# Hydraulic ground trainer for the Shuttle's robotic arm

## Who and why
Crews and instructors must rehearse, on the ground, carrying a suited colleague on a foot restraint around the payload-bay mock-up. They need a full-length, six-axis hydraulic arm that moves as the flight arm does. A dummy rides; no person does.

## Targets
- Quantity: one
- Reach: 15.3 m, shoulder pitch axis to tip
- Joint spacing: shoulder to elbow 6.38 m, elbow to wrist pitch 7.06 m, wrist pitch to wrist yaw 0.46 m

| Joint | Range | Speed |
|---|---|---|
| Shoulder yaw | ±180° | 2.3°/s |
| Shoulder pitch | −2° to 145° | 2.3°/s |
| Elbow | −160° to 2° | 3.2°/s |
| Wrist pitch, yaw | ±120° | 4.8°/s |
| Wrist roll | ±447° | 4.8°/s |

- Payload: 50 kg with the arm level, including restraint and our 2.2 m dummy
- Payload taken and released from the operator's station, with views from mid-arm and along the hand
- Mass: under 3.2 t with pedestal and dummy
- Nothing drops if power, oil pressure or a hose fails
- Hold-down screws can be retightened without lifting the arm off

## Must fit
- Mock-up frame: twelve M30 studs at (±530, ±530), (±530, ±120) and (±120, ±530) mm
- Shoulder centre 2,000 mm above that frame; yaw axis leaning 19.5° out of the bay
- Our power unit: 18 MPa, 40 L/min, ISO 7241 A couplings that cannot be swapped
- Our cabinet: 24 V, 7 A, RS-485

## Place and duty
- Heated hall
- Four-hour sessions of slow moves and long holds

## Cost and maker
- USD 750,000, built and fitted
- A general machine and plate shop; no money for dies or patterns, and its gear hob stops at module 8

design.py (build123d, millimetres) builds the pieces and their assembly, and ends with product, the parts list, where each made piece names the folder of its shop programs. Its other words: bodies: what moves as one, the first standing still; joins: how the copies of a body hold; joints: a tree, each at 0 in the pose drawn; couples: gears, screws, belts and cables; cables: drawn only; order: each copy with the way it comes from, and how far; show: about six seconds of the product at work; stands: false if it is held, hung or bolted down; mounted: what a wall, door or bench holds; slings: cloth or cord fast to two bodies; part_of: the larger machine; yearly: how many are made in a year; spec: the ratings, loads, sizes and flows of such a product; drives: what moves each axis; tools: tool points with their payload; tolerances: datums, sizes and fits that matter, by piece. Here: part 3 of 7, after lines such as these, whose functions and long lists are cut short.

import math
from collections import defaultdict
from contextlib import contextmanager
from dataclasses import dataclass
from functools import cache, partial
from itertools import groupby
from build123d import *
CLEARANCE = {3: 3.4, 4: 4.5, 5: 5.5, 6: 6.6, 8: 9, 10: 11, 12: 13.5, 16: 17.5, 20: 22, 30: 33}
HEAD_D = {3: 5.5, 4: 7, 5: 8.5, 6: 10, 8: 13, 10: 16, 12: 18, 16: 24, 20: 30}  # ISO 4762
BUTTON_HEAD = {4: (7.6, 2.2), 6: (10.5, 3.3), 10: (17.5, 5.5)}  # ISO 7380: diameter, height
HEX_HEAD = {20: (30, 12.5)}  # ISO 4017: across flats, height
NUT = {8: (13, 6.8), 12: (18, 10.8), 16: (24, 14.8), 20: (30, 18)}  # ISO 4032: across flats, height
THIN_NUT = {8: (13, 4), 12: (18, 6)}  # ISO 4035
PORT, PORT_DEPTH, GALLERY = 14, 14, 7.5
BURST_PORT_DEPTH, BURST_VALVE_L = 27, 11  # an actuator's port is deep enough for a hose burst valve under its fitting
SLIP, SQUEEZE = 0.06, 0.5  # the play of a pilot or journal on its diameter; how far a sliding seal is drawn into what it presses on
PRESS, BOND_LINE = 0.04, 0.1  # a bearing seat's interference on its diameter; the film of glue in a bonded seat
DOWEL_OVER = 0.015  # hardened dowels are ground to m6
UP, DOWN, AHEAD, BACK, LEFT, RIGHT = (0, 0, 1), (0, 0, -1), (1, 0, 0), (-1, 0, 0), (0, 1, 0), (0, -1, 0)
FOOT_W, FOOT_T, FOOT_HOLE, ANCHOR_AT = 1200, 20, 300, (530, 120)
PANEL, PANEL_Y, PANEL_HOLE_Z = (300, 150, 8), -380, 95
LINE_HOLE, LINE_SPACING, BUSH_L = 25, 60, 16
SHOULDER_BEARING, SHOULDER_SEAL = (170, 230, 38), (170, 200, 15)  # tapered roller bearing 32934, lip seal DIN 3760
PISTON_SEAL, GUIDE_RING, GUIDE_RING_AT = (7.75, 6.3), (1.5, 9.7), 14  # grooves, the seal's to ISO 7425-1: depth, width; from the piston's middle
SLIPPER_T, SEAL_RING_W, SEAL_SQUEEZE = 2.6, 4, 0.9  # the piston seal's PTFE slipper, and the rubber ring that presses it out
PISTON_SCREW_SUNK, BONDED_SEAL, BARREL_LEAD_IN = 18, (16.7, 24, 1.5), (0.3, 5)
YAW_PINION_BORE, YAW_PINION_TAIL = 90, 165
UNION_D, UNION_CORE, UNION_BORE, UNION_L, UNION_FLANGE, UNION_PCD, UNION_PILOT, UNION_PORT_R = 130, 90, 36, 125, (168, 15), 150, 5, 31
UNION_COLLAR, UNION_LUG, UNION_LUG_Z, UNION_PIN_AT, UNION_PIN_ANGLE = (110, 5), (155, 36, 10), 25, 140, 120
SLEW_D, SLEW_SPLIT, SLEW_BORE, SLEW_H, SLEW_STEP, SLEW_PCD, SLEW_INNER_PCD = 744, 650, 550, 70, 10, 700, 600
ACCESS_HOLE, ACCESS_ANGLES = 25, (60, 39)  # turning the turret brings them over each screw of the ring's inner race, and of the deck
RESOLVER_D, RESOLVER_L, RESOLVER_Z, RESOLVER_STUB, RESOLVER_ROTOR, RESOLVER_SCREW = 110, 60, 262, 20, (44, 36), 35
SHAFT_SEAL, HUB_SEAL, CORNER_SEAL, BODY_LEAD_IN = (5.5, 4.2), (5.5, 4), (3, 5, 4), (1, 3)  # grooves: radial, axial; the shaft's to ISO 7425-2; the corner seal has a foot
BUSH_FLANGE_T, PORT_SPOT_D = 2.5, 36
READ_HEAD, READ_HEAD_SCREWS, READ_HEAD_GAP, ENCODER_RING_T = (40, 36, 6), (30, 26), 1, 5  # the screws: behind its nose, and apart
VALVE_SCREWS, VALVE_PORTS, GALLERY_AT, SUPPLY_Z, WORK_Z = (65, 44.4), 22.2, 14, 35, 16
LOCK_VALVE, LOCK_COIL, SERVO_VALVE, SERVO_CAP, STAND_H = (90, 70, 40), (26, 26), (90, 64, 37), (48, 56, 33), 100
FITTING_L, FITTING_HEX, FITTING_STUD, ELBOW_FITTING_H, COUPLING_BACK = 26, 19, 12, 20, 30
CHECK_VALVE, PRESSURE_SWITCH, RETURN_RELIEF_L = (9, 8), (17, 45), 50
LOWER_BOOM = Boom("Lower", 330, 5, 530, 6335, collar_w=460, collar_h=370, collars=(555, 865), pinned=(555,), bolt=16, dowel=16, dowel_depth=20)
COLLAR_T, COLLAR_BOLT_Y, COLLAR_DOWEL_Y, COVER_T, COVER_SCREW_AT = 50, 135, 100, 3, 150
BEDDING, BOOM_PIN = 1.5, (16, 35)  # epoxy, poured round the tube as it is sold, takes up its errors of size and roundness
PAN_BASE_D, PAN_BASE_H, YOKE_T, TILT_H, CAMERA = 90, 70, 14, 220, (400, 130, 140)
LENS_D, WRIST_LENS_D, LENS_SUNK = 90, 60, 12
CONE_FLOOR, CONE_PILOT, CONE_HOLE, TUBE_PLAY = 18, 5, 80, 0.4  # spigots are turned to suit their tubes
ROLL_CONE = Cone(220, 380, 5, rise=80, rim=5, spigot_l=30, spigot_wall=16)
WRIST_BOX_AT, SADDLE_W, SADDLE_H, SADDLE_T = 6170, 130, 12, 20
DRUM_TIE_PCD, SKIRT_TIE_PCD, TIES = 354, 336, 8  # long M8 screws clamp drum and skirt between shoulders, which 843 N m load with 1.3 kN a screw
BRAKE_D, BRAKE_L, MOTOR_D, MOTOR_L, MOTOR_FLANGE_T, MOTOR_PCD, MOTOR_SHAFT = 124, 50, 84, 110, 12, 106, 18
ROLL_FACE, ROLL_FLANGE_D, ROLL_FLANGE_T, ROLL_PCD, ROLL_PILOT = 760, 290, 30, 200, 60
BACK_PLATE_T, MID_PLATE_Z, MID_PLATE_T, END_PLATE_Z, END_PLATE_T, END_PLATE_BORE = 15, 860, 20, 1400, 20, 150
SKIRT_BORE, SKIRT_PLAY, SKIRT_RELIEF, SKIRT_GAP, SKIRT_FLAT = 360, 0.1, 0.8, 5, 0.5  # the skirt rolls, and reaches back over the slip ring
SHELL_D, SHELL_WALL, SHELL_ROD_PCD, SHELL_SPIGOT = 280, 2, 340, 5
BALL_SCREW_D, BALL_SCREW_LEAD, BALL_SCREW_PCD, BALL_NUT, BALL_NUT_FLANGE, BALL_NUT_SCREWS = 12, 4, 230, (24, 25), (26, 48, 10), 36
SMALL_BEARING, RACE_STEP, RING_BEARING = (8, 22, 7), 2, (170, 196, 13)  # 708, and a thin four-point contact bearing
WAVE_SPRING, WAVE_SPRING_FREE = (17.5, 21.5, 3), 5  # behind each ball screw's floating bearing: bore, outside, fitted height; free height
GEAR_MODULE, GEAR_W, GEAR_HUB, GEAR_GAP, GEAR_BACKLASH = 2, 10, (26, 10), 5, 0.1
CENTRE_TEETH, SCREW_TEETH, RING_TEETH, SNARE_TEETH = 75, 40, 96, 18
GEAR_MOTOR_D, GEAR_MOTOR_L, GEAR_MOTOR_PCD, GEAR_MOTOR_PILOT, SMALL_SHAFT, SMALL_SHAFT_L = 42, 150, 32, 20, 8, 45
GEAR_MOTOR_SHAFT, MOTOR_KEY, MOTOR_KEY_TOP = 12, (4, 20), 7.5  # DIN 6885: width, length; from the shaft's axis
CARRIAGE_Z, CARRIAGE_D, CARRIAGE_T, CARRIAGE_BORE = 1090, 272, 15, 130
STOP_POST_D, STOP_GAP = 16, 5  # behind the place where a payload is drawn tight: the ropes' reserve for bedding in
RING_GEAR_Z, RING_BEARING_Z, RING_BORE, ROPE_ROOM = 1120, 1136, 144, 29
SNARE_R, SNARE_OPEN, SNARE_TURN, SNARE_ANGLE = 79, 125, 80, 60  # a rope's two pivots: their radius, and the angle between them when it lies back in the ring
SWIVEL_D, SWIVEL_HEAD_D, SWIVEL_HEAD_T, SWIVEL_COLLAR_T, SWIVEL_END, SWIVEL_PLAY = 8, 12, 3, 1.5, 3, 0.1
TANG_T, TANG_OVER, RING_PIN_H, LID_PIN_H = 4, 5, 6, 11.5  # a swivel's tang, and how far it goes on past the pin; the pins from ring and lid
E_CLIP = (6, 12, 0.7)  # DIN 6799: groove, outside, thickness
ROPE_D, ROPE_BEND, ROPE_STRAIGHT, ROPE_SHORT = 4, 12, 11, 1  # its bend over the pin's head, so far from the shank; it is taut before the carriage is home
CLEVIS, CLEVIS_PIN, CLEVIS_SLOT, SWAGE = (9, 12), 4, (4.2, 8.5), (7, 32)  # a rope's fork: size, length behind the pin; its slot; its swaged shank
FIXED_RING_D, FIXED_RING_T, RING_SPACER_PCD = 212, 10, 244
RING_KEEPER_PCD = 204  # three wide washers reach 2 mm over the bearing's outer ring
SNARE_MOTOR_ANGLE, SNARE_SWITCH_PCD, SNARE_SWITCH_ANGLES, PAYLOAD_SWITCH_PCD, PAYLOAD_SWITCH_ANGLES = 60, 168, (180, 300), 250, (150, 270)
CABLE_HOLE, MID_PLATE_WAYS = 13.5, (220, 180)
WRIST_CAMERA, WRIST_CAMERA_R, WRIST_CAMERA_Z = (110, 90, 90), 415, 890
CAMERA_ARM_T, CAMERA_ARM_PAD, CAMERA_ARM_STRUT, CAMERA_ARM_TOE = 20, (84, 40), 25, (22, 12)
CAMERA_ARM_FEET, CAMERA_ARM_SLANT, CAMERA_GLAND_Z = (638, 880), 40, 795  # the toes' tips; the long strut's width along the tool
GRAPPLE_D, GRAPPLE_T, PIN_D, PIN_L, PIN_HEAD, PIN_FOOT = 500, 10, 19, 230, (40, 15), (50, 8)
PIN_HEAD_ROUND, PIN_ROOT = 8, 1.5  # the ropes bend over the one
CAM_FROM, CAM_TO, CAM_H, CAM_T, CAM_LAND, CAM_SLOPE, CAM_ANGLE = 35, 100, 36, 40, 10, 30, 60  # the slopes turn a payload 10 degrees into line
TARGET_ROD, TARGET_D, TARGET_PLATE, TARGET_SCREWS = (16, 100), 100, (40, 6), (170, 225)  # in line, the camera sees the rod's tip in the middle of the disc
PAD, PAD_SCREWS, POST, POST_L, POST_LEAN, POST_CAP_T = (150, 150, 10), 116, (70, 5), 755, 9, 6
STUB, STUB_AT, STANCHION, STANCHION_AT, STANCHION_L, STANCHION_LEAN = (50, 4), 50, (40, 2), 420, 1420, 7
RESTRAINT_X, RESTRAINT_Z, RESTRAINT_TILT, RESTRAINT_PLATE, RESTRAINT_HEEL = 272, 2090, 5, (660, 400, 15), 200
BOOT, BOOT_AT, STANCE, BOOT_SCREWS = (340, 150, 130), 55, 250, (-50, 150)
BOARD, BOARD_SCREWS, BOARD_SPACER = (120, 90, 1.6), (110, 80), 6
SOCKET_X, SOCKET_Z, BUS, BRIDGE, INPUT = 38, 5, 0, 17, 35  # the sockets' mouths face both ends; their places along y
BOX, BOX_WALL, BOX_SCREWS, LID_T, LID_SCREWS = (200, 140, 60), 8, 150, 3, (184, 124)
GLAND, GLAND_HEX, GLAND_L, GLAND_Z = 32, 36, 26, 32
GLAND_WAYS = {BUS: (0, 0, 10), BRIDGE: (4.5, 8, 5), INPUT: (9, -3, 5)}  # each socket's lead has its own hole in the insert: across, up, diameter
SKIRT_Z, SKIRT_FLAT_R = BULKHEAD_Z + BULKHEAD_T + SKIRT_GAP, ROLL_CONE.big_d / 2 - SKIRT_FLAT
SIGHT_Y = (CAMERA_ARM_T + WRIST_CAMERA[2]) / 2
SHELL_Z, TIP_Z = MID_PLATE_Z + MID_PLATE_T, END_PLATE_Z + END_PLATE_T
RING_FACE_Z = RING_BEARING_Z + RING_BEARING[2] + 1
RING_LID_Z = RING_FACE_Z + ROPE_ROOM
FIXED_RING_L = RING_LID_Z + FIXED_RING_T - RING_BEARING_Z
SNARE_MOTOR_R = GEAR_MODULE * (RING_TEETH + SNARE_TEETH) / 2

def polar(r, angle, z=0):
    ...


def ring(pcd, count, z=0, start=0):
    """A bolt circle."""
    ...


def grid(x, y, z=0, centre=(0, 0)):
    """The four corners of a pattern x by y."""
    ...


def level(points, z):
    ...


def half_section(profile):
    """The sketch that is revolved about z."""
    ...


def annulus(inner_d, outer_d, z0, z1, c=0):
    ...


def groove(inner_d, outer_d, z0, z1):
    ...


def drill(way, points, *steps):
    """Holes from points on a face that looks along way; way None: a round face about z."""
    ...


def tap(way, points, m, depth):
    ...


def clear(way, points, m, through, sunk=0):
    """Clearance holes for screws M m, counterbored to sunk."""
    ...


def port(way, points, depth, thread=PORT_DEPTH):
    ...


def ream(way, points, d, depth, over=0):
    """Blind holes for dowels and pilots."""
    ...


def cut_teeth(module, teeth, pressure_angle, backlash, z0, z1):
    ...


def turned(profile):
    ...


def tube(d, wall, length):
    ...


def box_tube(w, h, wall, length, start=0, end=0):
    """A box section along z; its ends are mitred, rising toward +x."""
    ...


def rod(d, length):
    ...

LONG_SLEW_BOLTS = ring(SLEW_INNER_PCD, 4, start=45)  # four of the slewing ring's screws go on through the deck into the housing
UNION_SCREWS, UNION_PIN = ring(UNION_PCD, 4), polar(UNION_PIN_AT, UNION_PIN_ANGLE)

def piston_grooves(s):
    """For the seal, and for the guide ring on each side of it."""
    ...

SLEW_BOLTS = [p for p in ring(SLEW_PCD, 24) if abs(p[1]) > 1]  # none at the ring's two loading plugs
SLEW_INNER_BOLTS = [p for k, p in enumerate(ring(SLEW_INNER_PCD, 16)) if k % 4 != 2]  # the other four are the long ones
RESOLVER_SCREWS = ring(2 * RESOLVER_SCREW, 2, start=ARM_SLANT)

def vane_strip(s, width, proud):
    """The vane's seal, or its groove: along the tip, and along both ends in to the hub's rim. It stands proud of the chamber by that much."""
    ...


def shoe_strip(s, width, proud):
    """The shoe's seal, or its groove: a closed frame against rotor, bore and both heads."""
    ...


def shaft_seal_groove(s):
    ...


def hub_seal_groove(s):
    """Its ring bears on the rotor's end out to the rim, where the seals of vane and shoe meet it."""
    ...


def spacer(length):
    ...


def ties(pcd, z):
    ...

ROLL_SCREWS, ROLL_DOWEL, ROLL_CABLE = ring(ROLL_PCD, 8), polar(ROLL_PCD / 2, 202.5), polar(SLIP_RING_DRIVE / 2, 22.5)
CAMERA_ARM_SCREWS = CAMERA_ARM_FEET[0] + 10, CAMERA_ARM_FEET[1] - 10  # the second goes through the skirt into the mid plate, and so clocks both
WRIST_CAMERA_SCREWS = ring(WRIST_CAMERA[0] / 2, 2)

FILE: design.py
@cache
def make_camera_arm():
    """A long and a short strut, from their toes on the skirt to the camera's pad; x runs along the tool, and y out from its axis."""
    (back, front), (toe_l, toe_h), (pad_l, pad_h), foot = CAMERA_ARM_FEET, CAMERA_ARM_TOE, CAMERA_ARM_PAD, SKIRT_FLAT_R
    low, high, start, end = WRIST_CAMERA_R - pad_h / 2, WRIST_CAMERA_R + pad_h / 2, WRIST_CAMERA_Z - pad_l / 2, WRIST_CAMERA_Z + pad_l / 2
    heel, post = back + toe_l + CAMERA_ARM_SLANT, front - toe_l - CAMERA_ARM_STRUT
    with BuildPart() as arm:
        with BuildSketch() as outline:
            Polygon((back, foot), (heel, foot), (heel, foot + toe_h), (post, foot + toe_h + post - heel), (post, foot), (front, foot), (front, foot + toe_h),
                    (front - toe_l, foot + toe_h), (front - toe_l, low), (end, low), (end, high), (start, high), (start, foot + toe_h + start - back - toe_l),
                    (back + toe_l, foot + toe_h), (back, foot + toe_h), align=None)
            fillet([v for v in outline.vertices() if v.Y > foot + 1], 3)
        extrude(amount=CAMERA_ARM_T)
        clear(LEFT, [(x, foot + toe_h, CAMERA_ARM_T / 2) for x in CAMERA_ARM_SCREWS], 5, toe_h)
        clear(UP, [(WRIST_CAMERA_Z + x, WRIST_CAMERA_R, CAMERA_ARM_T) for x, _, _ in WRIST_CAMERA_SCREWS], 6, CAMERA_ARM_T)
    return arm.part


# ======================================================================== End effector
BALL_SCREWS, SHELL_RODS, RING_SPACERS = ring(BALL_SCREW_PCD, 3), ring(SHELL_ROD_PCD, 4), ring(RING_SPACER_PCD, 3, start=90)
GEAR_MOTOR_SCREWS, RING_KEEPERS = ring(GEAR_MOTOR_PCD, 4, start=45), ring(RING_KEEPER_PCD, 3, start=30)
PAYLOAD_SWITCHES = [polar(PAYLOAD_SWITCH_PCD / 2, a) for a in PAYLOAD_SWITCH_ANGLES]
SNARE_SWITCHES = [polar(SNARE_SWITCH_PCD / 2, a) for a in SNARE_SWITCH_ANGLES]  # closed and open; no swivel passes over them
SNARE_MARKS = [polar(SNARE_SWITCH_PCD / 2, a - turn) for a, turn in zip(SNARE_SWITCH_ANGLES, (0, SNARE_TURN))]
SNARE_MOTOR = Rot(0, 0, SNARE_MOTOR_ANGLE) * Pos(SNARE_MOTOR_R, 0, 0)

BALL_NUT_HOLES = [tuple((Rot(0, 0, 120 * k) * Pos(BALL_SCREW_PCD / 2, side * BALL_NUT_SCREWS / 2)).position) for k in range(3) for side in (1, -1)]
MID_PLATE_WAY, SHELL_SEAT = polar(MID_PLATE_WAYS[0] / 2, MID_PLATE_WAYS[1]), SHELL_D / 2 - SHELL_WALL - TUBE_PLAY / 2
SHELL_ROD_L, CAM_NOTCH = TIP_Z - MID_PLATE_Z + 8, (CAM_TO + 8, CAM_T + 0.4, 6.5)
# The ropes' pull presses each ball screw against its fixed bearing in the end plate. The one in the mid plate slides, and a spring preloads both
FIXED_SEAT, FLOATING_SEAT = (SMALL_BEARING[1] - PRESS / 2, SMALL_BEARING[2]), (SMALL_BEARING[1] + SLIP / 2, SMALL_BEARING[2] + WAVE_SPRING[2])
CAMERA_GLAND = -SKIRT_FLAT_R, 0, CAMERA_GLAND_Z - SKIRT_Z


def back_plate_profile():
    return annulus(ROLL_PILOT, ROLL_CONE.spigot_d, 0, BACK_PLATE_T, 1)


@cache
def make_back_plate():
    t = BACK_PLATE_T
    with BuildPart() as plate:
        revolve(half_section(back_plate_profile()), Axis.Z)
        clear(UP, level(ROLL_SCREWS, t), 10, t)
        drill(UP, level([ROLL_DOWEL], t), (12.2, t))
        drill(UP, level([ROLL_CABLE], t), (CABLE_HOLE, t))
        tap(UP, grid(*BOARD_SCREWS, t), 3, 8)
        tap(UP, ties(SKIRT_TIE_PCD, t), 8, t)
    return plate.part


def skirt_profile():
    """Back plate and mid plate seat on the two shoulders inside it."""
    seat, r, end = (ROLL_CONE.spigot_d + SKIRT_PLAY) / 2, ROLL_CONE.big_d / 2, SHELL_Z - SKIRT_Z
    relief, back, front = seat + SKIRT_RELIEF / 2, ROLL_FACE + BACK_PLATE_T - SKIRT_Z, MID_PLATE_Z - SKIRT_Z
    return [(relief, 0, 0.5), (r, 0), (r, end), (seat, end, 0.5), (seat, front), (SKIRT_BORE / 2, front), (SKIRT_BORE / 2, back), (seat, back),
            (seat, back - BACK_PLATE_T), (relief, back - BACK_PLATE_T - 2)]


@cache
def make_skirt():
    """The camera's arm stands on its flat."""
    wall = (ROLL_CONE.big_d - SKIRT_BORE) / 2
    with BuildPart() as skirt:
        revolve(half_section(skirt_profile()), Axis.Z)
        split(bisect_by=Plane.YZ.offset(-SKIRT_FLAT_R))
        back, front = ((-SKIRT_FLAT_R, 0, z - SKIRT_Z) for z in CAMERA_ARM_SCREWS)
        tap(BACK, [back], 5, wall)
        clear(BACK, [front], 5, wall)
        tap(BACK, [CAMERA_GLAND], 12, wall)
    return skirt.part


def shell_plate_profile(d, bore, t):
    """A plate with a rim on its z = t side that centres the shell."""
    return [(bore / 2, 0, 0.5), (d / 2, 0, 1), (d / 2, t, 1), (SHELL_SEAT, t), (SHELL_SEAT, t + SHELL_SPIGOT, 1), (SHELL_SEAT - 4, t + SHELL_SPIGOT), (SHELL_SEAT - 4, t), (bore / 2, t, 0.5)]


def mid_plate_profile():
    return shell_plate_profile(ROLL_CONE.spigot_d, GEAR_MOTOR_PILOT + 0.1, MID_PLATE_T)


def end_plate_profile():
    return shell_plate_profile(ROLL_CONE.big_d, END_PLATE_BORE, END_PLATE_T)


def ball_screw_seats(t, seat, through):
    with Locations(level(BALL_SCREWS, t)):
        Cylinder(seat[0] / 2, seat[1], align=(Align.CENTER, Align.CENTER, Align.MAX), mode=Mode.SUBTRACT)
    drill(UP, level(BALL_SCREWS, t), (CLEARANCE[16], through))


@cache
def make_mid_plate():
    t = MID_PLATE_T
    with BuildPart() as plate:
        revolve(half_section(mid_plate_profile()), Axis.Z)
        ball_screw_seats(t, FLOATING_SEAT, t)
        clear(UP, level(GEAR_MOTOR_SCREWS, t), 4, t)
        clear(UP, level(SHELL_RODS, t), 8, t)
        clear(UP, level(RING_SPACERS, t), 6, t)
        drill(UP, level(PAYLOAD_SWITCHES, t), (9, t))
        drill(UP, level([MID_PLATE_WAY], t), (22, t))
        clear(UP, ties(SKIRT_TIE_PCD, t), 8, t)
        tap(BACK, [(-ROLL_CONE.spigot_d / 2, 0, CAMERA_ARM_SCREWS[1] - MID_PLATE_Z)], 5, 12)  # through into a tie rod's hole
    return plate.part


@cache
def make_end_plate():
    """The payload seats on z = 0, and its cams enter the three notches. It is mounted turned over about x."""
    t = END_PLATE_T
    with BuildPart() as plate:
        revolve(half_section(end_plate_profile()), Axis.Z)
        with BuildSketch():
            with PolarLocations(0, 3, CAM_ANGLE):
                RectangleRounded(*CAM_NOTCH, align=(Align.MIN, Align.CENTER))
        extrude(amount=t, mode=Mode.SUBTRACT)
        ball_screw_seats(t, FIXED_SEAT, SMALL_BEARING[2] + 2)
        tap(UP, level(SHELL_RODS, t) + [(x, -y, t) for x, y, _ in PAYLOAD_SWITCHES], 8, t)
    return plate.part


@cache
def make_shell():
    return tube(SHELL_D, SHELL_WALL, END_PLATE_Z - SHELL_Z)


@cache
def make_shell_tie_rod():
    return rod(8, SHELL_ROD_L)


def stop_post_profile():
    return annulus(0, STOP_POST_D, 0, CARRIAGE_Z - STOP_GAP - SHELL_Z, 1)


@cache
def make_stop_post():
    """Three of them stop the carriage before its motor meets the mid plate."""
    with BuildPart() as post:
        revolve(half_section(stop_post_profile()), Axis.Z)
        tap(DOWN, [(0, 0, 0)], 6, 13)
    return post.part


def spur_profile(teeth, shaft):
    tip, bore, (hub_d, hub_l) = GEAR_MODULE * (teeth / 2 + 1), shaft / 2 + 0.01, GEAR_HUB
    return [(bore, 0, 0.3), (tip, 0), (tip, GEAR_W), (hub_d / 2, GEAR_W), (hub_d / 2, GEAR_W + hub_l, 0.5), (bore, GEAR_W + hub_l, 0.3)]


def spur(teeth, keyed=True):
    """A set screw on +x bears on the motor's key or the ball screw's flat."""
    with BuildPart() as gear:
        revolve(half_section(spur_profile(teeth, GEAR_MOTOR_SHAFT if keyed else SMALL_SHAFT)), Axis.Z)
        cut_teeth(GEAR_MODULE, teeth, 20, GEAR_BACKLASH, 0, GEAR_W)
        if keyed:
            Box(MOTOR_KEY_TOP + 0.2, MOTOR_KEY[0] + 0.02, GEAR_W + GEAR_HUB[1], align=(Align.MIN, Align.CENTER, Align.MIN), mode=Mode.SUBTRACT)
        tap(AHEAD, [(GEAR_HUB[0] / 2, 0, GEAR_W + GEAR_HUB[1] / 2)], 4, GEAR_HUB[0] / 2 - 1)
    return gear.part


@cache
def make_centre_gear():
    return spur(CENTRE_TEETH)


@cache
def make_screw_gear():
    return spur(SCREW_TEETH, keyed=False)


@cache
def make_snare_pinion():
    return spur(SNARE_TEETH)


def carriage_profile():
    return annulus(CARRIAGE_BORE, CARRIAGE_D, 0, CARRIAGE_T, 1)


@cache
def make_carriage():
    t = CARRIAGE_T
    with BuildPart() as plate:
        revolve(half_section(carriage_profile()), Axis.Z)
        drill(UP, level(BALL_SCREWS, t), (BALL_NUT[0] + 0.5, t))
        drill(UP, level([tuple(SNARE_MOTOR.position)], t), (GEAR_MOTOR_PILOT + 0.5, t))
        clear(UP, [(SNARE_MOTOR * Pos(p)).position for p in level(GEAR_MOTOR_SCREWS, t)], 4, t)
        tap(UP, level(BALL_NUT_HOLES, t), 4, t)
        tap(UP, level(RING_SPACERS, t), 6, t)
        tap(UP, level(SNARE_SWITCHES, t), 8, t)
        drill(UP, level(PAYLOAD_SWITCHES, t), (9, t))
    return plate.part


@cache
def make_ring_spacer():
    return spacer(RING_BEARING_Z - CARRIAGE_Z - CARRIAGE_T)


SNARE_CLOSED = SNARE_OPEN + SNARE_TURN
SNARE_ANGLES = [SNARE_ANGLE + 120 * k for k in range(3)]  # where the ropes pass the pin


def snare_pivots(side, z):
    """On the fixed ring (1) or the turning ring (-1), with the snare closed."""
    return [polar(SNARE_R, angle + side * SNARE_CLOSED / 2, z) for angle in SNARE_ANGLES]


def fixed_ring_profile():
    outside, width, lid = RING_BEARING[1] - PRESS, RING_BEARING[2], RING_LID_Z - RING_BEARING_Z
    return [(outside / 2, 0, 0.5), (CARRIAGE_D / 2, 0, 1), (CARRIAGE_D / 2, FIXED_RING_T, 1), (FIXED_RING_D / 2, FIXED_RING_T), (FIXED_RING_D / 2, FIXED_RING_L, 1),
            (RING_BORE / 2, FIXED_RING_L, 1), (RING_BORE / 2, lid, 1), (outside / 2 - 4, lid), (outside / 2 - 4, width, 0.5), (outside / 2, width)]


@cache
def make_fixed_ring():
    """The open ropes lie back under its lid. Its bearing is held between a shoulder and three screwed washers."""
    with BuildPart() as cup:
        revolve(half_section(fixed_ring_profile()), Axis.Z)
        drill(UP, level(BALL_SCREWS, FIXED_RING_T), (BALL_SCREW_D + 1.5, FIXED_RING_T))
        clear(UP, level(RING_SPACERS, FIXED_RING_T), 6, FIXED_RING_T)
        drill(UP, level(PAYLOAD_SWITCHES, FIXED_RING_T), (9, FIXED_RING_T))
        drill(UP, snare_pivots(1, FIXED_RING_L), (SWIVEL_D, FIXED_RING_T))
        tap(DOWN, RING_KEEPERS, 4, 13)
    return cup.part


def turning_ring_profile():
    tip, seat, shoulder, face = GEAR_MODULE * (RING_TEETH / 2 + 1), (RING_BEARING[0] + PRESS) / 2, RING_BEARING_Z - RING_GEAR_Z, RING_FACE_Z - RING_GEAR_Z
    return [(RING_BORE / 2, 0, 1), (tip, 0), (tip, GEAR_W), (seat + 4, GEAR_W), (seat + 4, shoulder, 0.5), (seat, shoulder), (seat, face, 0.5), (RING_BORE / 2, face, 1)]


@cache
def make_turning_ring():
    with BuildPart() as gear:
        revolve(half_section(turning_ring_profile()), Axis.Z)
        cut_teeth(GEAR_MODULE, RING_TEETH, 20, GEAR_BACKLASH, 0, GEAR_W)
        drill(UP, snare_pivots(-1, RING_FACE_Z - RING_GEAR_Z), (SWIVEL_D, RING_FACE_Z - RING_GEAR_Z))
        drill(DOWN, SNARE_MARKS, (9, 4))  # the marks that the two switches see
    return gear.part


# A rope's fork tilts on its swivel's tang, and the swivel turns in its ring, so that the terminal always lies in line with the pull
RING_SWIVEL_PIN = RING_FACE_Z - RING_GEAR_Z + RING_PIN_H
CLIP_GROOVE = E_CLIP[0], SWIVEL_D, -FIXED_RING_T - SWIVEL_PLAY - E_CLIP[2] - 0.05, -FIXED_RING_T - SWIVEL_PLAY


def ring_swivel_profile():
    """Its head bears on the turning ring's back, at z = 0."""
    r, head, top = (SWIVEL_D - SLIP) / 2, SWIVEL_HEAD_D / 2, RING_SWIVEL_PIN + TANG_OVER
    return [(0, -SWIVEL_HEAD_T), (head, -SWIVEL_HEAD_T, 0.5), (head, 0), (r, 0), (r, top, 0.5), (0, top)]


def lid_swivel_profile():
    """Its collar bears on the lid's underside, at z = 0."""
    r, collar, top, end = (SWIVEL_D - SLIP) / 2, SWIVEL_HEAD_D / 2, LID_PIN_H + TANG_OVER, -FIXED_RING_T - SWIVEL_END
    return [(0, end), (r, end, 0.5), (r, 0), (collar, 0), (collar, SWIVEL_COLLAR_T), (r, SWIVEL_COLLAR_T), (r, top, 0.5), (0, top)]


def tang(shoulder, pin):
    """Two flats from the shoulder on, and across them the hole for a fork's pin; the rope leaves along x."""
    with Locations([(0, side * (TANG_T + SWIVEL_HEAD_D) / 2, shoulder) for side in (1, -1)]):
        Box(SWIVEL_HEAD_D, SWIVEL_HEAD_D, pin + TANG_OVER - shoulder, align=(Align.CENTER, Align.CENTER, Align.MIN), mode=Mode.SUBTRACT)
    drill(LEFT, [(0, TANG_T / 2, pin)], (CLEVIS_PIN + 0.2, TANG_T))


@cache
def make_ring_swivel():
    with BuildPart() as swivel:
        revolve(half_section(ring_swivel_profile()), Axis.Z)
        tang(RING_SWIVEL_PIN - RING_PIN_H + 1, RING_SWIVEL_PIN)
    return swivel.part


@cache
def make_lid_swivel():
    with BuildPart() as swivel:
        revolve(half_section(lid_swivel_profile()), Axis.Z)
        groove(*CLIP_GROOVE)
        tang(SWIVEL_COLLAR_T, LID_PIN_H)
    return swivel.part


# ======================================================================== Grapple fixture and foot restraint
CAM_SCREWS, CAM_DOWEL_AT, CAM_DOWEL = (CAM_FROM + 15, CAM_TO - 25), CAM_TO - 11, (8, 24)
TARGET_AT, TARGET_HOLES = (-WRIST_CAMERA_R, SIGHT_Y), [(-x, SIGHT_Y) for x in TARGET_SCREWS]
POST_FRAME = Pos(0, 0, TIP_Z + GRAPPLE_T + PAD[2]) * Rot(0, POST_LEAN, 0)
RESTRAINT = Pos(RESTRAINT_X, 0, RESTRAINT_Z) * Rot(0, 90 - RESTRAINT_TILT, 0) * Rot(0, 0, 180)  # z up the dummy, x the way it faces
STANCHION_FRAME = Pos(STANCHION_AT, 0, 0) * Rot(0, -STANCHION_LEAN, 0)
CHEST_SCREW_Z = STANCHION_L - 80


def stub_length():
    """From under the restraint's plate to the post's side."""
    start = POST_FRAME.inverse() * RESTRAINT * Pos(STUB_AT, 0, -RESTRAINT_PLATE[2])
    return (start.position.X - POST[0] / 2) / math.cos(math.radians(POST_LEAN + RESTRAINT_TILT))


@cache
def make_grapple_plate():
    with BuildPart() as plate:
        with BuildSketch():
            Circle(GRAPPLE_D / 2)
        extrude(amount=GRAPPLE_T)
        clear(UP, [(0, 0, GRAPPLE_T)], 12, GRAPPLE_T)
        clear(UP, [p for r in CAM_SCREWS for p in ring(2 * r, 3, GRAPPLE_T, CAM_ANGLE)], 6, GRAPPLE_T)
        tap(UP, level(TARGET_HOLES, GRAPPLE_T), 6, GRAPPLE_T)
        drill(UP, ring(2 * CAM_DOWEL_AT, 3, GRAPPLE_T, CAM_ANGLE), (CAM_DOWEL[0], GRAPPLE_T))
        tap(UP, grid(PAD_SCREWS, PAD_SCREWS, GRAPPLE_T), 10, GRAPPLE_T)
    return plate.part


def grapple_pin_profile():
    return [(0, 0), (PIN_FOOT[0] / 2, 0, 0.5), (PIN_FOOT[0] / 2, PIN_FOOT[1]), (PIN_HEAD[0] / 2, 4 * PIN_FOOT[1]), (PIN_D / 2, 5 * PIN_FOOT[1]),
            (PIN_D / 2, PIN_L - PIN_HEAD[1]), (PIN_HEAD[0] / 2, PIN_L - PIN_HEAD[1]), (PIN_HEAD[0] / 2, PIN_L, 5), (0, PIN_L)]


@cache
def make_grapple_pin():
    with BuildPart() as pin:
        revolve(half_section(grapple_pin_profile()), Axis.Z)
        root, rim = pin.edges().filter_by(GeomType.CIRCLE).filter_by_position(Axis.Z, PIN_L - PIN_HEAD[1], PIN_L - PIN_HEAD[1]).sort_by(SortBy.RADIUS)
        fillet(rim, PIN_HEAD_ROUND)
        fillet(pin.edges().filter_by(GeomType.CIRCLE).sort_by_distance(root @ 0)[0], PIN_ROOT)
        tap(DOWN, [(0, 0, 0)], 12, 22)
    return pin.part


@cache
def make_grapple_cam():
    """Its sloped sides and nose ramp it into the end plate's notch, in which its land then fits."""
    back = (CAM_H - CAM_LAND) * math.tan(math.radians(CAM_SLOPE))
    with BuildPart() as cam:
        with BuildSketch(Plane.YZ.offset(CAM_FROM)):
            Polygon((-CAM_T / 2, 0), (CAM_T / 2, 0), (CAM_T / 2, CAM_LAND), (CAM_T / 2 - back, CAM_H), (back - CAM_T / 2, CAM_H), (-CAM_T / 2, CAM_LAND), align=None)
        extrude(amount=CAM_TO - CAM_FROM)
        split(bisect_by=Plane(Pos(CAM_TO, 0, CAM_LAND) * Rot(0, 90 - CAM_SLOPE, 0)), keep=Keep.BOTTOM)
        tap(DOWN, [(x, 0, 0) for x in CAM_SCREWS], 6, 13)
        ream(DOWN, [(CAM_DOWEL_AT, 0, 0)], CAM_DOWEL[0], CAM_DOWEL[1] - GRAPPLE_T + 1)
    return cam.part


@cache
def make_target_plate():
    """It holds the target out on the wrist camera's line of sight"""
    width, t = TARGET_PLATE
    with BuildPart() as plate:
        with BuildSketch():
            with Locations(TARGET_AT):
                Circle(TARGET_D / 2)
            SlotCenterPoint(((TARGET_AT[0] + TARGET_HOLES[0][0]) / 2, SIGHT_Y), TARGET_HOLES[0], width)
        extrude(amount=t)
        clear(UP, level([TARGET_AT, *TARGET_HOLES], t), 6, t)
    return plate.part


def target_rod_profile():
    return annulus(0, TARGET_ROD[0], 0, TARGET_ROD[1], 1)


@cache
def make_target_rod():
    with BuildPart() as peg:
        revolve(half_section(target_rod_profile()), Axis.Z)
        tap(DOWN, [(0, 0, 0)], 6, 13)
    return peg.part


@cache
def make_post_pad():
    with BuildPart() as pad:
        with BuildSketch():
            RectangleRounded(*PAD[:2], 15)
        extrude(amount=PAD[2])
        clear(UP, grid(PAD_SCREWS, PAD_SCREWS, PAD[2]), 10, PAD[2])
        drill(UP, [(0, 0, PAD[2])], (22, PAD[2]))
        drill(UP, [p for r in CAM_SCREWS for p in ring(2 * r, 3, PAD[2], CAM_ANGLE)], (CABLE_HOLE, PAD[2]))
    return pad.part


@cache
def make_post():
    return box_tube(POST[0], POST[0], POST[1], POST_L, start=POST_LEAN)


@cache
def make_post_cap():
    """It closes the post, and stiffens its walls beside the stub."""
    with BuildPart() as cap:
        with BuildSketch():
            RectangleRounded(POST[0] - POST[1], POST[0] - POST[1], 1.5 * POST[1])
        extrude(amount=POST_CAP_T)
    return cap.part


@cache
def make_stub():
    return box_tube(STUB[0], STUB[0], STUB[1], stub_length(), end=POST_LEAN + RESTRAINT_TILT)


BOOT_HOLES = [(x, side * STANCE / 2) for x in BOOT_SCREWS for side in (1, -1)]


@cache
def make_restraint_plate():
    length, width, t = RESTRAINT_PLATE
    with BuildPart() as plate:
        with BuildSketch() as outline:
            toe, tip = BOOT[0] - 90, length - RESTRAINT_HEEL
            Polygon((-RESTRAINT_HEEL, -width / 2), (toe, -width / 2), (tip, -STANCHION[0] * 1.5), (tip, STANCHION[0] * 1.5), (toe, width / 2), (-RESTRAINT_HEEL, width / 2), align=None)
            fillet(outline.vertices(), 25)
        extrude(amount=t)
        clear(UP, level(BOOT_HOLES, t), 10, t)
    return plate.part


@cache
def make_stanchion():
    with BuildPart() as bar:
        add(box_tube(STANCHION[0], STANCHION[0], STANCHION[1], STANCHION_L, start=-STANCHION_LEAN))
        drill(AHEAD, [(STANCHION[0] / 2, 0, CHEST_SCREW_Z)], (HEAD_D[8] + 1, 2 * STANCHION[1]), (CLEARANCE[8], STANCHION[0]))
    return bar.part


# ======================================================================== Electrics
@cache
def make_junction_box():
    length, width, height = BOX
    with BuildPart() as box:
        with BuildSketch():
            RectangleRounded(length, width, 8)
        extrude(amount=height)
        with BuildSketch(Plane.XY.offset(BOX_WALL)):
            RectangleRounded(length - 2 * BOX_WALL, width - 2 * BOX_WALL, 20)
        extrude(amount=height, mode=Mode.SUBTRACT)
        tap(UP, grid(*LID_SCREWS, height), 4, 11)
        tap(UP, grid(*BOARD_SCREWS, BOX_WALL), 3, BOX_WALL)
        clear(UP, [(side * BOX_SCREWS / 2, 0, BOX_WALL) for side in (1, -1)], 5, BOX_WALL)
        for end in (1, -1):
            tap((end, 0, 0), [(end * length / 2, 0, GLAND_Z)], GLAND, BOX_WALL)
    return box.part


@cache
def make_box_lid():
    with BuildPart() as lid:
        with BuildSketch():
            RectangleRounded(*BOX[:2], 8)
        extrude(amount=LID_T)
        clear(UP, grid(*LID_SCREWS, LID_T), 4, LID_T)
    return lid.part


@cache
def make_box_saddle():
    """Its origin lies on the boom's axis."""
    r = LOWER_BOOM.d / 2
    with BuildPart() as saddle:
        with BuildSketch():
            with Locations((0, r + SADDLE_H)):
                Rectangle(SADDLE_W, r / 2, align=(Align.CENTER, Align.MAX))
            Circle(r, mode=Mode.SUBTRACT)
            with Locations((0, r - SADDLE_H)):
                Rectangle(2 * SADDLE_W, r, align=(Align.CENTER, Align.MAX), mode=Mode.SUBTRACT)
        extrude(amount=SADDLE_T)
        clear(LEFT, [(0, r + SADDLE_H, SADDLE_T / 2)], 5, SADDLE_H + 1)
    return saddle.part


@cache
def make_joint_board():
    with BuildPart() as board:
        Box(*BOARD, align=(Align.CENTER, Align.CENTER, Align.MIN))
        drill(UP, grid(*BOARD_SCREWS, BOARD[2]), (3.2, BOARD[2]))
    return board.part


# ======================================================================== Bought: screws, bearings and seals
def hexagon(across, z0, z1, mode=Mode.ADD):
    extrude(Face(Wire.make_polygon(ring(across / math.cos(math.radians(30)), 6, z0))), z1 - z0, dir=UP, mode=mode)


@cache
def make_screw(m, length):
    with BuildPart() as screw:
        revolve(half_section([(0, -length), (m / 2, -length, 0.4), (m / 2, 0), (HEAD_D[m] / 2, 0), (HEAD_D[m] / 2, m, m / 10), (0, m)]), Axis.Z)
        hexagon(0.8 * m, 0.45 * m, m, Mode.SUBTRACT)
    return screw.part


@cache
def make_button_screw(m, length):
    d, h = BUTTON_HEAD[m]
    with BuildPart() as screw:
        revolve(half_section([(0, -length), (m / 2, -length, 0.4), (m / 2, 0), (d / 2, 0), (d / 2, 0.25 * h), (0.4 * d, 0.65 * h), (0.22 * d, h), (0, h)]), Axis.Z)
        hexagon(0.6 * m, 0.35 * h, h, Mode.SUBTRACT)
    return screw.part


@cache
def make_hex_bolt(m, length):
    with BuildPart() as bolt:
        revolve(half_section([(0, -length), (m / 2, -length, 0.6), (m / 2, 0), (0, 0)]), Axis.Z)
        hexagon(HEX_HEAD[m][0], 0, HEX_HEAD[m][1])
    return bolt.part


@cache
def make_set_screw(m, length):
    with BuildPart() as screw:
        revolve(half_section([(0, -length), (m / 2, -length, 0.5), (m / 2, 0), (0, 0)]), Axis.Z)
        hexagon(m / 2, -m / 2, 0, Mode.SUBTRACT)
    return screw.part


@cache
def make_nut(m, thin=False):
    across, height = (THIN_NUT if thin else NUT)[m]
    with BuildPart() as nut:
        hexagon(across, 0, height)
        groove(0, m, 0, height)
    return nut.part


@cache
def make_anchor_bolt():
    """An M30 stud of the mockup's frame, with washer and nut."""
    with BuildPart() as bolt:
        revolve(half_section([(0, -FOOT_T), (15, -FOOT_T), (15, 0), (28, 0), (28, 4), (15, 4), (15, 38, 2), (0, 38)]), Axis.Z)
        hexagon(46, 4, 30)
    return bolt.part


@cache
def make_dowel(d, length):
    return turned(annulus(0, d, 0, length, d / 10))


@cache
def make_hard_dowel(d, length):
    return turned(annulus(0, d + DOWEL_OVER, 0, length, d / 10))


@cache
def make_key(s):
    """It stands along z and is s.key[1] high along x."""
    with BuildPart() as key:
        with BuildSketch(Plane.YZ):
            SlotOverall(s.key[2], s.key[0], rotation=90)
        extrude(amount=s.key[1])
    return key.part


@cache
def make_o_ring(bore, cord):
    with BuildPart() as seal:
        Torus((bore + cord) / 2, cord / 2)
    return seal.part


@cache
def make_washer(size):
    return turned(annulus(*size[:2], 0, size[2]))


@cache
def make_e_clip():
    with BuildPart() as clip:
        with BuildSketch():
            Circle(E_CLIP[1] / 2)
            Circle(E_CLIP[0] / 2, mode=Mode.SUBTRACT)
            Rectangle(E_CLIP[1], 0.85 * E_CLIP[0], align=(Align.MIN, Align.CENTER), mode=Mode.SUBTRACT)
        extrude(amount=E_CLIP[2])
    return clip.part


def rope_corners():
    """Closed round the pin, which it passes on +x, and taut: from the turning ring's swivel straight to the pin's head, and on to the lid's.
    It lies under one neighbour and over the other."""
    wrap, head, lift = (PIN_D + ROPE_D) / 2 + 0.1, TIP_Z - PIN_L + PIN_HEAD[1] + ROPE_D / 2 + 0.1, ROPE_D + 1.2
    touch, halves = SNARE_CLOSED / 2 - math.degrees(math.acos(wrap / SNARE_R)), []
    for side, z, high in ((-1, RING_FACE_Z + RING_PIN_H, head), (1, RING_LID_Z - LID_PIN_H, head + lift)):
        halves.append([Vector(polar(SNARE_R, side * SNARE_CLOSED / 2, z)), Vector(polar(wrap, side * touch, high)) + Vector(polar(ROPE_STRAIGHT, side * (touch + 90)))])
    return [*halves[0], Vector(wrap / math.cos(math.radians(touch)), 0, head + lift / 2), *reversed(halves[1])]


def rope_ends():
    """At each fork's pin: x points along the rope, and z along the pin."""
    first, second, _, last_but_one, last = rope_corners()
    return [Plane(origin=pin, x_dir=toward - pin, z_dir=Vector(UP).cross(toward - pin)) for pin, toward in ((first, second), (last, last_but_one))]


def rope_line(start=0):
    ends = [end.from_local_coords((start, 0, 0)) for end in rope_ends()]
    with BuildLine(mode=Mode.PRIVATE) as middle:
        FilletPolyline(ends[0], *rope_corners()[1:-1], ends[1], radius=ROPE_BEND)
    return middle.wire()


@cache
def make_snare_rope():
    """With both forks and their pins."""
    (size, length), (slot_w, slot_l), middle = CLEVIS, CLEVIS_SLOT, rope_line(SWAGE[1] - 1)
    with BuildPart() as rope:
        for end in rope_ends():
            with BuildSketch(end):
                Circle(size / 2)
                Rectangle(length, size, align=(Align.MIN, Align.CENTER))
            extrude(amount=size / 2, both=True)
            with Locations(end.location):
                Box(2 * slot_l, size, slot_w, mode=Mode.SUBTRACT)
                Cylinder(CLEVIS_PIN / 2, size)
                with Locations(((length + SWAGE[1]) / 2, 0, 0)):
                    Cylinder(SWAGE[0] / 2, SWAGE[1] - length, rotation=(0, 90, 0))
        with BuildSketch(Plane(origin=middle @ 0, z_dir=middle % 0)):
            Circle(ROPE_D / 2)
        sweep(path=middle)
    return rope.part


@cache
def make_piston_seal(s):
    inner, outer, z0, z1 = piston_grooves(s)[0]
    back, middle = outer / 2 - SLIPPER_T, (z0 + z1) / 2
    side = [(inner / 2, SEAL_RING_W / 2, 1), (back, SEAL_RING_W / 2), (back, z1 - middle - 0.2), (outer / 2 + SEAL_SQUEEZE, z1 - middle - 0.2, 1)]
    return turned([(r, middle + way * z, *c) for way in (-1, 1) for r, z, *c in side[::-way]])


@cache
def make_guide_ring(s):
    """It lies about z = 0."""
    depth, width = GUIDE_RING
    return turned(annulus(s.bore - 2 * depth, s.bore - SLIP, 0.1 - width / 2, width / 2 - 0.1))


@cache
def make_vane_seal(s):
    return vane_strip(s, s.strip[0] - 0.2, SQUEEZE)


@cache
def make_shoe_seal(s):
    return shoe_strip(s, s.strip[0] - 0.2, SQUEEZE)


@cache
def make_hub_seal(s):
    inner, outer, _, depth = hub_seal_groove(s)
    return turned(annulus(inner + 0.4, outer, -SQUEEZE, depth))


@cache
def make_corner_seal(s):
    """It closes the pilot's play, through which oil would pass round vane and shoe."""
    r, (lip, foot, rebate) = s.bore / 2, CORNER_SEAL
    return turned([(r - lip, 0), (r + SQUEEZE, 0), (r + SQUEEZE, rebate), (r - foot, rebate), (r - foot, rebate / 2), (r - lip, rebate / 2)])


@cache
def make_shaft_seal(s):
    inner, outer, z0, z1 = shaft_seal_groove(s)
    return turned(annulus(inner - 2 * SQUEEZE, outer, z0 + 0.2, z1 - 0.2, 0.5))


@cache
def make_flanged_bush(s):
    """The outer face of its flange is z = 0."""
    bore, outside, length, flange = s.bush
    return turned([(bore / 2, -length, 0.5), (outside / 2, -length, 1), (outside / 2, -BUSH_FLANGE_T), (flange / 2, -BUSH_FLANGE_T), (flange / 2, 0), (bore / 2, 0, 1)])


@cache
def make_bedding(b):
    with BuildPart() as epoxy:
        revolve(half_section(annulus(b.d, b.d + 2 * BEDDING, -COLLAR_T / 2, COLLAR_T / 2)), Axis.Z)
        Cylinder(BOOM_PIN[0] / 2, b.collar_h, rotation=(90, 0, 0), mode=Mode.SUBTRACT)
    return epoxy.part


@cache
def make_bonded_seal():
    return turned(annulus(*BONDED_SEAL[:2], 0, BONDED_SEAL[2]))


@cache
def make_lip_seal():
    bore, outside, width = SHOULDER_SEAL
    return turned([(bore / 2, 0), (bore / 2 + 3, 0), (bore / 2 + 4, width - 3), (outside / 2 - 3, width - 3), (outside / 2 - 3, 0), (outside / 2, 0),
                   (outside / 2, width, 1), (bore / 2 + 1, width), (bore / 2, 4)])


@cache
def make_inner_ring(size):
    return turned(annulus(size[0], sum(size[:2]) / 2, 0, size[2]))


@cache
def make_outer_ring(size):
    return turned(annulus(sum(size[:2]) / 2, size[1], 0, size[2]))


@cache
def make_slewing_ring_inner():
    with BuildPart() as inner:
        revolve(half_section(annulus(SLEW_BORE, SLEW_SPLIT, 0, SLEW_H, 1)), Axis.Z)
        clear(UP, level(SLEW_INNER_BOLTS + LONG_SLEW_BOLTS, SLEW_H), 16, SLEW_H, sunk=17)
    return inner.part

@cache
def make_slewing_ring_outer():
    with BuildPart() as outer:
        revolve(half_section(annulus(SLEW_SPLIT, SLEW_D, SLEW_STEP, SLEW_STEP + SLEW_H, 1)), Axis.Z)
        tap(UP, level(SLEW_BOLTS, SLEW_STEP + SLEW_H), 20, 44)
    return outer.part


@cache
def make_board_spacer():
    return turned(annulus(3.2, 6, 0, BOARD_SPACER))


def gland_way(y):
    """Where the lead of the socket at y passes a box's gland: across, up, diameter."""
    across, high, d = GLAND_WAYS[abs(y)]
    return math.copysign(across, y), high, d


@cache
def make_box_gland():
    """Its shoulder bears on z = 0, and y is up. Its nut squeezes the insert onto all the leads."""
    with BuildPart() as gland:
        revolve(half_section([(0, -BOX_WALL), (GLAND / 2, -BOX_WALL, 0.5), (GLAND / 2, GLAND_L, 2), (0, GLAND_L)]), Axis.Z)
        hexagon(GLAND_HEX, 0, 5)
        hexagon(GLAND_HEX, 8, GLAND_L - 5)
        groove(0, GLAND - 6, -BOX_WALL, 8)
        for across, high, d in map(gland_way, (BUS, BRIDGE, -BRIDGE, INPUT, -INPUT)):
            drill(UP, [(across, high, GLAND_L)], (d, GLAND_L))
    return gland.part


@cache
def make_camera_gland():
    """M12 x 1.5; its shoulder bears on z = 0."""
    with BuildPart() as gland:
        revolve(half_section([(3, -8), (6, -8), (6, 5.5), (8.3, 5.5), (8.3, 17), (6, 22), (3, 22)]), Axis.Z)
        with BuildSketch():
            RegularPolygon(7.5, 6, major_radius=False)
            Circle(3, mode=Mode.SUBTRACT)
        extrude(amount=3.5)
    return gland.part


@cache
def make_access_plug():
    """Its collar lies on z = 0."""
    r = ACCESS_HOLE / 2
    return turned([(0, -BUSH_L), (r, -BUSH_L, 1), (r, 0), (r + 3, 0), (r + 3, 3, 1), (0, 3)])


@cache
def make_line_bush():
    """Lines a hole in a tube; its collar lies on z = 0. It is slit, and goes round its line once the line's end is through the hole."""
    r = LINE_HOLE / 2
    return turned([(r - 2.5, -BUSH_L), (r, -BUSH_L, 1), (r, 0), (r + 3, 0), (r + 3, 3, 1), (r - 2.5, 3, 1)])


# ======================================================================== Bought: hydraulics
def port_stud():
    revolve(half_section(annulus(0, PORT, -FITTING_STUD, 0)), Axis.Z)


@cache
def make_hose_end():
    """The coupling is screwed in first; the hose's swivel nut is then drawn onto it, without turning the hose."""
    with BuildPart() as fitting:
        port_stud()
        hexagon(FITTING_HEX, 0, 7)
        revolve(half_section(annulus(0, 15, 7, FITTING_L)), Axis.Z)
        hexagon(FITTING_HEX, 10, FITTING_L - 3)
        groove(0, GALLERY, -FITTING_STUD, FITTING_L)
    return fitting.part


@cache
def make_hose_elbow():
    """A banjo: only its hollow screw turns as it goes in. Its hose leaves along +x, from a swivel nut."""
    top = ELBOW_FITTING_H + 10
    with BuildPart() as fitting:
        port_stud()
        revolve(half_section(annulus(0, 20, 0, top, 1)), Axis.Z)
        hexagon(17, top, top + 6)
        with BuildSketch(Plane.YZ), Locations((0, ELBOW_FITTING_H)):
            Circle(7.5)
        extrude(amount=FITTING_L)
        with BuildSketch(Plane.YZ.offset(13)), Locations((0, ELBOW_FITTING_H)):
            RegularPolygon(FITTING_HEX / 2, 6, major_radius=False)
        extrude(amount=FITTING_L - 15)
        drill(DOWN, [(0, 0, -FITTING_STUD)], (GALLERY, FITTING_STUD + ELBOW_FITTING_H + 5))
        drill(AHEAD, [(FITTING_L, 0, ELBOW_FITTING_H)], (GALLERY - 1, FITTING_L))
    return fitting.part


@cache
def make_burst_valve():
    """Its top is z = 0."""
    with BuildPart() as valve:
        revolve(half_section(annulus(0, PORT, -BURST_VALVE_L, 0, 0.5)), Axis.Z)
        hexagon(6, -BURST_VALVE_L, 0, Mode.SUBTRACT)
    return valve.part


@cache
def make_bleed_screw():
    with BuildPart() as screw:
        port_stud()
        hexagon(FITTING_HEX, 0, 7)
        hexagon(9, 7, 12)
        revolve(half_section(annulus(0, 6, 12, 20, 1)), Axis.Z)
    return screw.part


@cache
def make_port_plug():
    with BuildPart() as plug:
        port_stud()
        revolve(half_section(annulus(0, FITTING_HEX, 0, 5)), Axis.Z)
        hexagon(6, -2, 5, Mode.SUBTRACT)
    return plug.part


@cache
def make_breather():
    with BuildPart() as plug:
        port_stud()
        hexagon(FITTING_HEX, 0, 7)
        revolve(half_section([(0, 7), (8, 7), (8, 16, 2), (0, 16)]), Axis.Z)
        drill(DOWN, [(0, 0, -FITTING_STUD)], (GALLERY, FITTING_STUD + 8))
    return plug.part


@cache
def make_check_valve():
    """Its top is z = 0."""
    return turned(annulus(CHECK_VALVE[0] / 2, CHECK_VALVE[0] - SLIP, -CHECK_VALVE[1], 0, 0.3))


@cache
def make_pressure_switch():
    with BuildPart() as switch:
        port_stud()
        hexagon(FITTING_HEX, 0, 12)
        revolve(half_section(annulus(0, PRESSURE_SWITCH[0], 12, PRESSURE_SWITCH[1], 1)), Axis.Z)
        drill(DOWN, [(0, 0, -FITTING_STUD)], (3, FITTING_STUD))
    return switch.part


@cache
def make_return_relief():
    """It has a port in its far end."""
    with BuildPart() as valve:
        port_stud()
        hexagon(FITTING_HEX, 0, RETURN_RELIEF_L)
        port(UP, [(0, 0, RETURN_RELIEF_L)], RETURN_RELIEF_L + FITTING_STUD)
    return valve.part


UNION_ROTOR_PORTS = ring(2 * UNION_PORT_R, 2, -UNION_PILOT, 90)
UNION_STATOR_PORTS = ring(UNION_D, 2, (UNION_LUG_Z + UNION_L) / 2)


@cache
def make_union_rotor():
    """Its flange bears on z = 0, and its pilot enters the pinion. The stator runs between its shoulder and its end collar."""
    pilot, (flange_d, flange_t), collar, end = YAW_PINION_BORE / 2 - 0.05, UNION_FLANGE, UNION_COLLAR[0] / 2, UNION_L + UNION_COLLAR[1]
    with BuildPart() as rotor:
        revolve(half_section([(UNION_BORE / 2, -UNION_PILOT, 1), (pilot, -UNION_PILOT, 1), (pilot, 0), (flange_d / 2, 0, 1), (flange_d / 2, flange_t, 1),
                              (collar, flange_t), (collar, UNION_LUG_Z), (UNION_CORE / 2, UNION_LUG_Z), (UNION_CORE / 2, UNION_L), (collar, UNION_L), (collar, end, 1),
                              (UNION_BORE / 2, end, 3)]), Axis.Z)
        clear(UP, level(UNION_SCREWS, flange_t), 8, flange_t)
        port(DOWN, UNION_ROTOR_PORTS, 25)
    return rotor.part


@cache
def make_union_stator():
    """Its forked lug keeps it from turning."""
    length, width, t = UNION_LUG
    with BuildPart() as stator:
        with BuildSketch(Plane.XY.offset(UNION_LUG_Z).rotated((0, 0, UNION_PIN_ANGLE))):
            Rectangle(length, width, align=(Align.MIN, Align.CENTER))
            with Locations((length, 0)):
                SlotOverall(3 * (length - UNION_PIN_AT) + 6, 12.5, mode=Mode.SUBTRACT)
        extrude(amount=t)
        revolve(half_section(annulus(0, UNION_D, UNION_LUG_Z, UNION_L)), Axis.Z)
        groove(0, UNION_CORE, 0, UNION_L)
        port(None, UNION_STATOR_PORTS, PORT_DEPTH + 3.5)
    return stator.part


def panel_fitting(d, length, bore):
    with BuildPart() as fitting:
        revolve(half_section([(0, -COUPLING_BACK), (8, -COUPLING_BACK), (8, -PANEL[2] - 6), (10, -PANEL[2] - 6), (10, 0), (d / 2, 0), (d / 2, length, 2), (0, length)]), Axis.Z)
        hexagon(30, 0, 10)
        drill(UP, [(0, 0, length)], *bore)
    return fitting.part


@cache
def make_pressure_coupling():
    return panel_fitting(28, 55, ((18, 25), (GALLERY, 55 + COUPLING_BACK)))


@cache
def make_return_coupling():
    return panel_fitting(20.5, 42, ((10, 42 + COUPLING_BACK),))


@cache
def make_spill_nipple():
    return panel_fitting(13, 40, ((GALLERY, 40 + COUPLING_BACK),))


@cache
def make_panel_socket():
    return panel_fitting(26, 28, ((20, 14),))


def valve_body(size):
    with BuildPart() as body:
        with BuildSketch():
            RectangleRounded(*size[:2], 4)
        extrude(amount=size[2])
        clear(UP, grid(*VALVE_SCREWS, size[2]), 8, size[2])
    return body.part


@cache
def make_lock_valve():
    """A sandwich plate: two poppets that shut when the coil at +x loses its current, and two cross-port reliefs."""
    with BuildPart() as valve:
        add(valve_body(LOCK_VALVE))
        drill(UP, ring(VALVE_PORTS, 4, LOCK_VALVE[2]), (GALLERY, LOCK_VALVE[2]))
        with BuildSketch(Plane.YZ.offset(-LOCK_VALVE[0] / 2)), Locations((0, LOCK_VALVE[2] / 2)):
            RegularPolygon(12, 6)
        extrude(amount=-8)
        with BuildSketch(Plane.YZ.offset(LOCK_VALVE[0] / 2)), Locations((0, LOCK_VALVE[2] / 2)):
            Circle(LOCK_COIL[0] / 2)
        extrude(amount=LOCK_COIL[1])
    return valve.part


SERVO_PLUG = (0, SERVO_CAP[1] / 2 + 16, SERVO_VALVE[2] + SERVO_CAP[2] / 2)


@cache
def make_servo_valve():
    """The torque motor sits under the cap; its plug points along +y."""
    with BuildPart() as valve:
        add(valve_body(SERVO_VALVE))
        with BuildSketch(Plane.XY.offset(SERVO_VALVE[2])):
            RectangleRounded(*SERVO_CAP[:2], 8)
        extrude(amount=SERVO_CAP[2])
        fillet(valve.edges().group_by(Axis.Z)[-1], 5)
        with BuildSketch(Plane.XZ), Locations((0, SERVO_PLUG[2])):
            Circle(9)
        extrude(amount=-SERVO_PLUG[1])
        drill(DOWN, ring(VALVE_PORTS, 4), (GALLERY, 12))
    return valve.part


# ======================================================================== Bought: sensors and cameras
@cache
def make_encoder_ring(bore, outside):
    return turned(annulus(bore + BOND_LINE, outside, 0, ENCODER_RING_T))


@cache
def make_read_head():
    """Its nose is x = 0, and reads toward -x; its lead leaves along +x."""
    with BuildPart() as head:
        Box(*READ_HEAD, align=(Align.MIN, Align.CENTER, Align.MIN))
        drill(UP, [(READ_HEAD_SCREWS[0], side * READ_HEAD_SCREWS[1] / 2, READ_HEAD[2]) for side in (1, -1)], (6, 3), (CLEARANCE[3], READ_HEAD[2]))
    return head.part


@cache
def make_proximity_switch(d, length):
    """It senses below z = 0."""
    return turned(annulus(0, d, 0, length, 0.5))


@cache
def make_resolver_case():
    with BuildPart() as case:
        revolve(half_section([(RESOLVER_ROTOR[0] / 2, 0), (RESOLVER_D / 2, 0, 2), (RESOLVER_D / 2, RESOLVER_L, 4), (0, RESOLVER_L),
                              (0, RESOLVER_ROTOR[1]), (RESOLVER_ROTOR[0] / 2, RESOLVER_ROTOR[1])]), Axis.Z)
        tap(UP, level(RESOLVER_SCREWS, RESOLVER_L), 5, 12)
    return case.part


@cache
def make_resolver_rotor():
    return turned(annulus(RESOLVER_STUB, RESOLVER_ROTOR[0], 0, RESOLVER_ROTOR[1]))


@cache
def make_pan_base():
    r = PAN_BASE_D / 2
    return turned([(0, -24), (8, -24, 1), (8, 0), (r, 0, 2), (r, PAN_BASE_H, 2), (20, PAN_BASE_H), (20, PAN_BASE_H - 30), (0, PAN_BASE_H - 30)])


@cache
def make_pan_yoke():
    half, top = CAMERA[1] / 2, PAN_BASE_H + YOKE_T
    with BuildPart() as yoke:
        with BuildSketch(Plane.XZ):
            with Locations((0, TILT_H)):
                Circle(PAN_BASE_D / 3)
            Polygon((-PAN_BASE_D / 3, PAN_BASE_H), (PAN_BASE_D / 3, PAN_BASE_H), (PAN_BASE_D / 3, TILT_H), (-PAN_BASE_D / 3, TILT_H), align=None)
            with Locations((0, TILT_H)):
                Circle(12, mode=Mode.SUBTRACT)
        extrude(amount=half + YOKE_T, both=True)
        with Locations((0, 0, top)):
            Box(PAN_BASE_D, 2 * half, TILT_H, align=(Align.CENTER, Align.CENTER, Align.MIN), mode=Mode.SUBTRACT)
        revolve(half_section(annulus(0, 40, PAN_BASE_H - 30, PAN_BASE_H)), Axis.Z)
    return yoke.part


def camera_case(size, lens_d, corner):
    """It looks along +x, from a recess for its window."""
    with BuildPart() as case:
        with BuildSketch(Plane.YZ):
            RectangleRounded(*size[1:], corner)
        extrude(amount=size[0] / 2, both=True)
        chamfer(case.edges().group_by(Axis.X)[0] + case.edges().group_by(Axis.X)[-1], 4)
        with BuildSketch(Plane.YZ.offset(size[0] / 2)):
            Circle(lens_d / 2)
        extrude(amount=-LENS_SUNK, mode=Mode.SUBTRACT)
    return case.part


@cache
def make_elbow_camera():
    with BuildPart() as camera:
        add(camera_case(CAMERA, LENS_D, 40))
        Cylinder(12, CAMERA[1] + 2 * YOKE_T, rotation=(90, 0, 0))
    return camera.part


@cache
def make_wrist_camera():
    with BuildPart() as camera:
        add(camera_case(WRIST_CAMERA, WRIST_LENS_D, 20))
        tap(DOWN, level(WRIST_CAMERA_SCREWS, -WRIST_CAMERA[2] / 2), 6, 13)
    return camera.part


@cache
def make_camera_window(d):
    return turned(annulus(0, d, 0, LENS_SUNK / 2))


# ======================================================================== Bought: roll drive
def flat_shaft(d, z0, z1, play=0, mode=Mode.ADD):
    """A shaft with a flat toward +x, or the bore for one."""
    flat = Face(Wire.make_circle(d / 2 + play)) - Pos(d + play - d / 8, 0) * Face.make_rect(d, 2 * d)
    extrude(flat.faces()[0].moved(Pos(0, 0, z0)), z1 - z0, dir=UP, mode=mode)


WAVE_GENERATOR, BRAKE_DISC, BRAKE_LEAD = (56, 26), (70, 20), (BRAKE_D / 2, 0, BRAKE_L / 2)
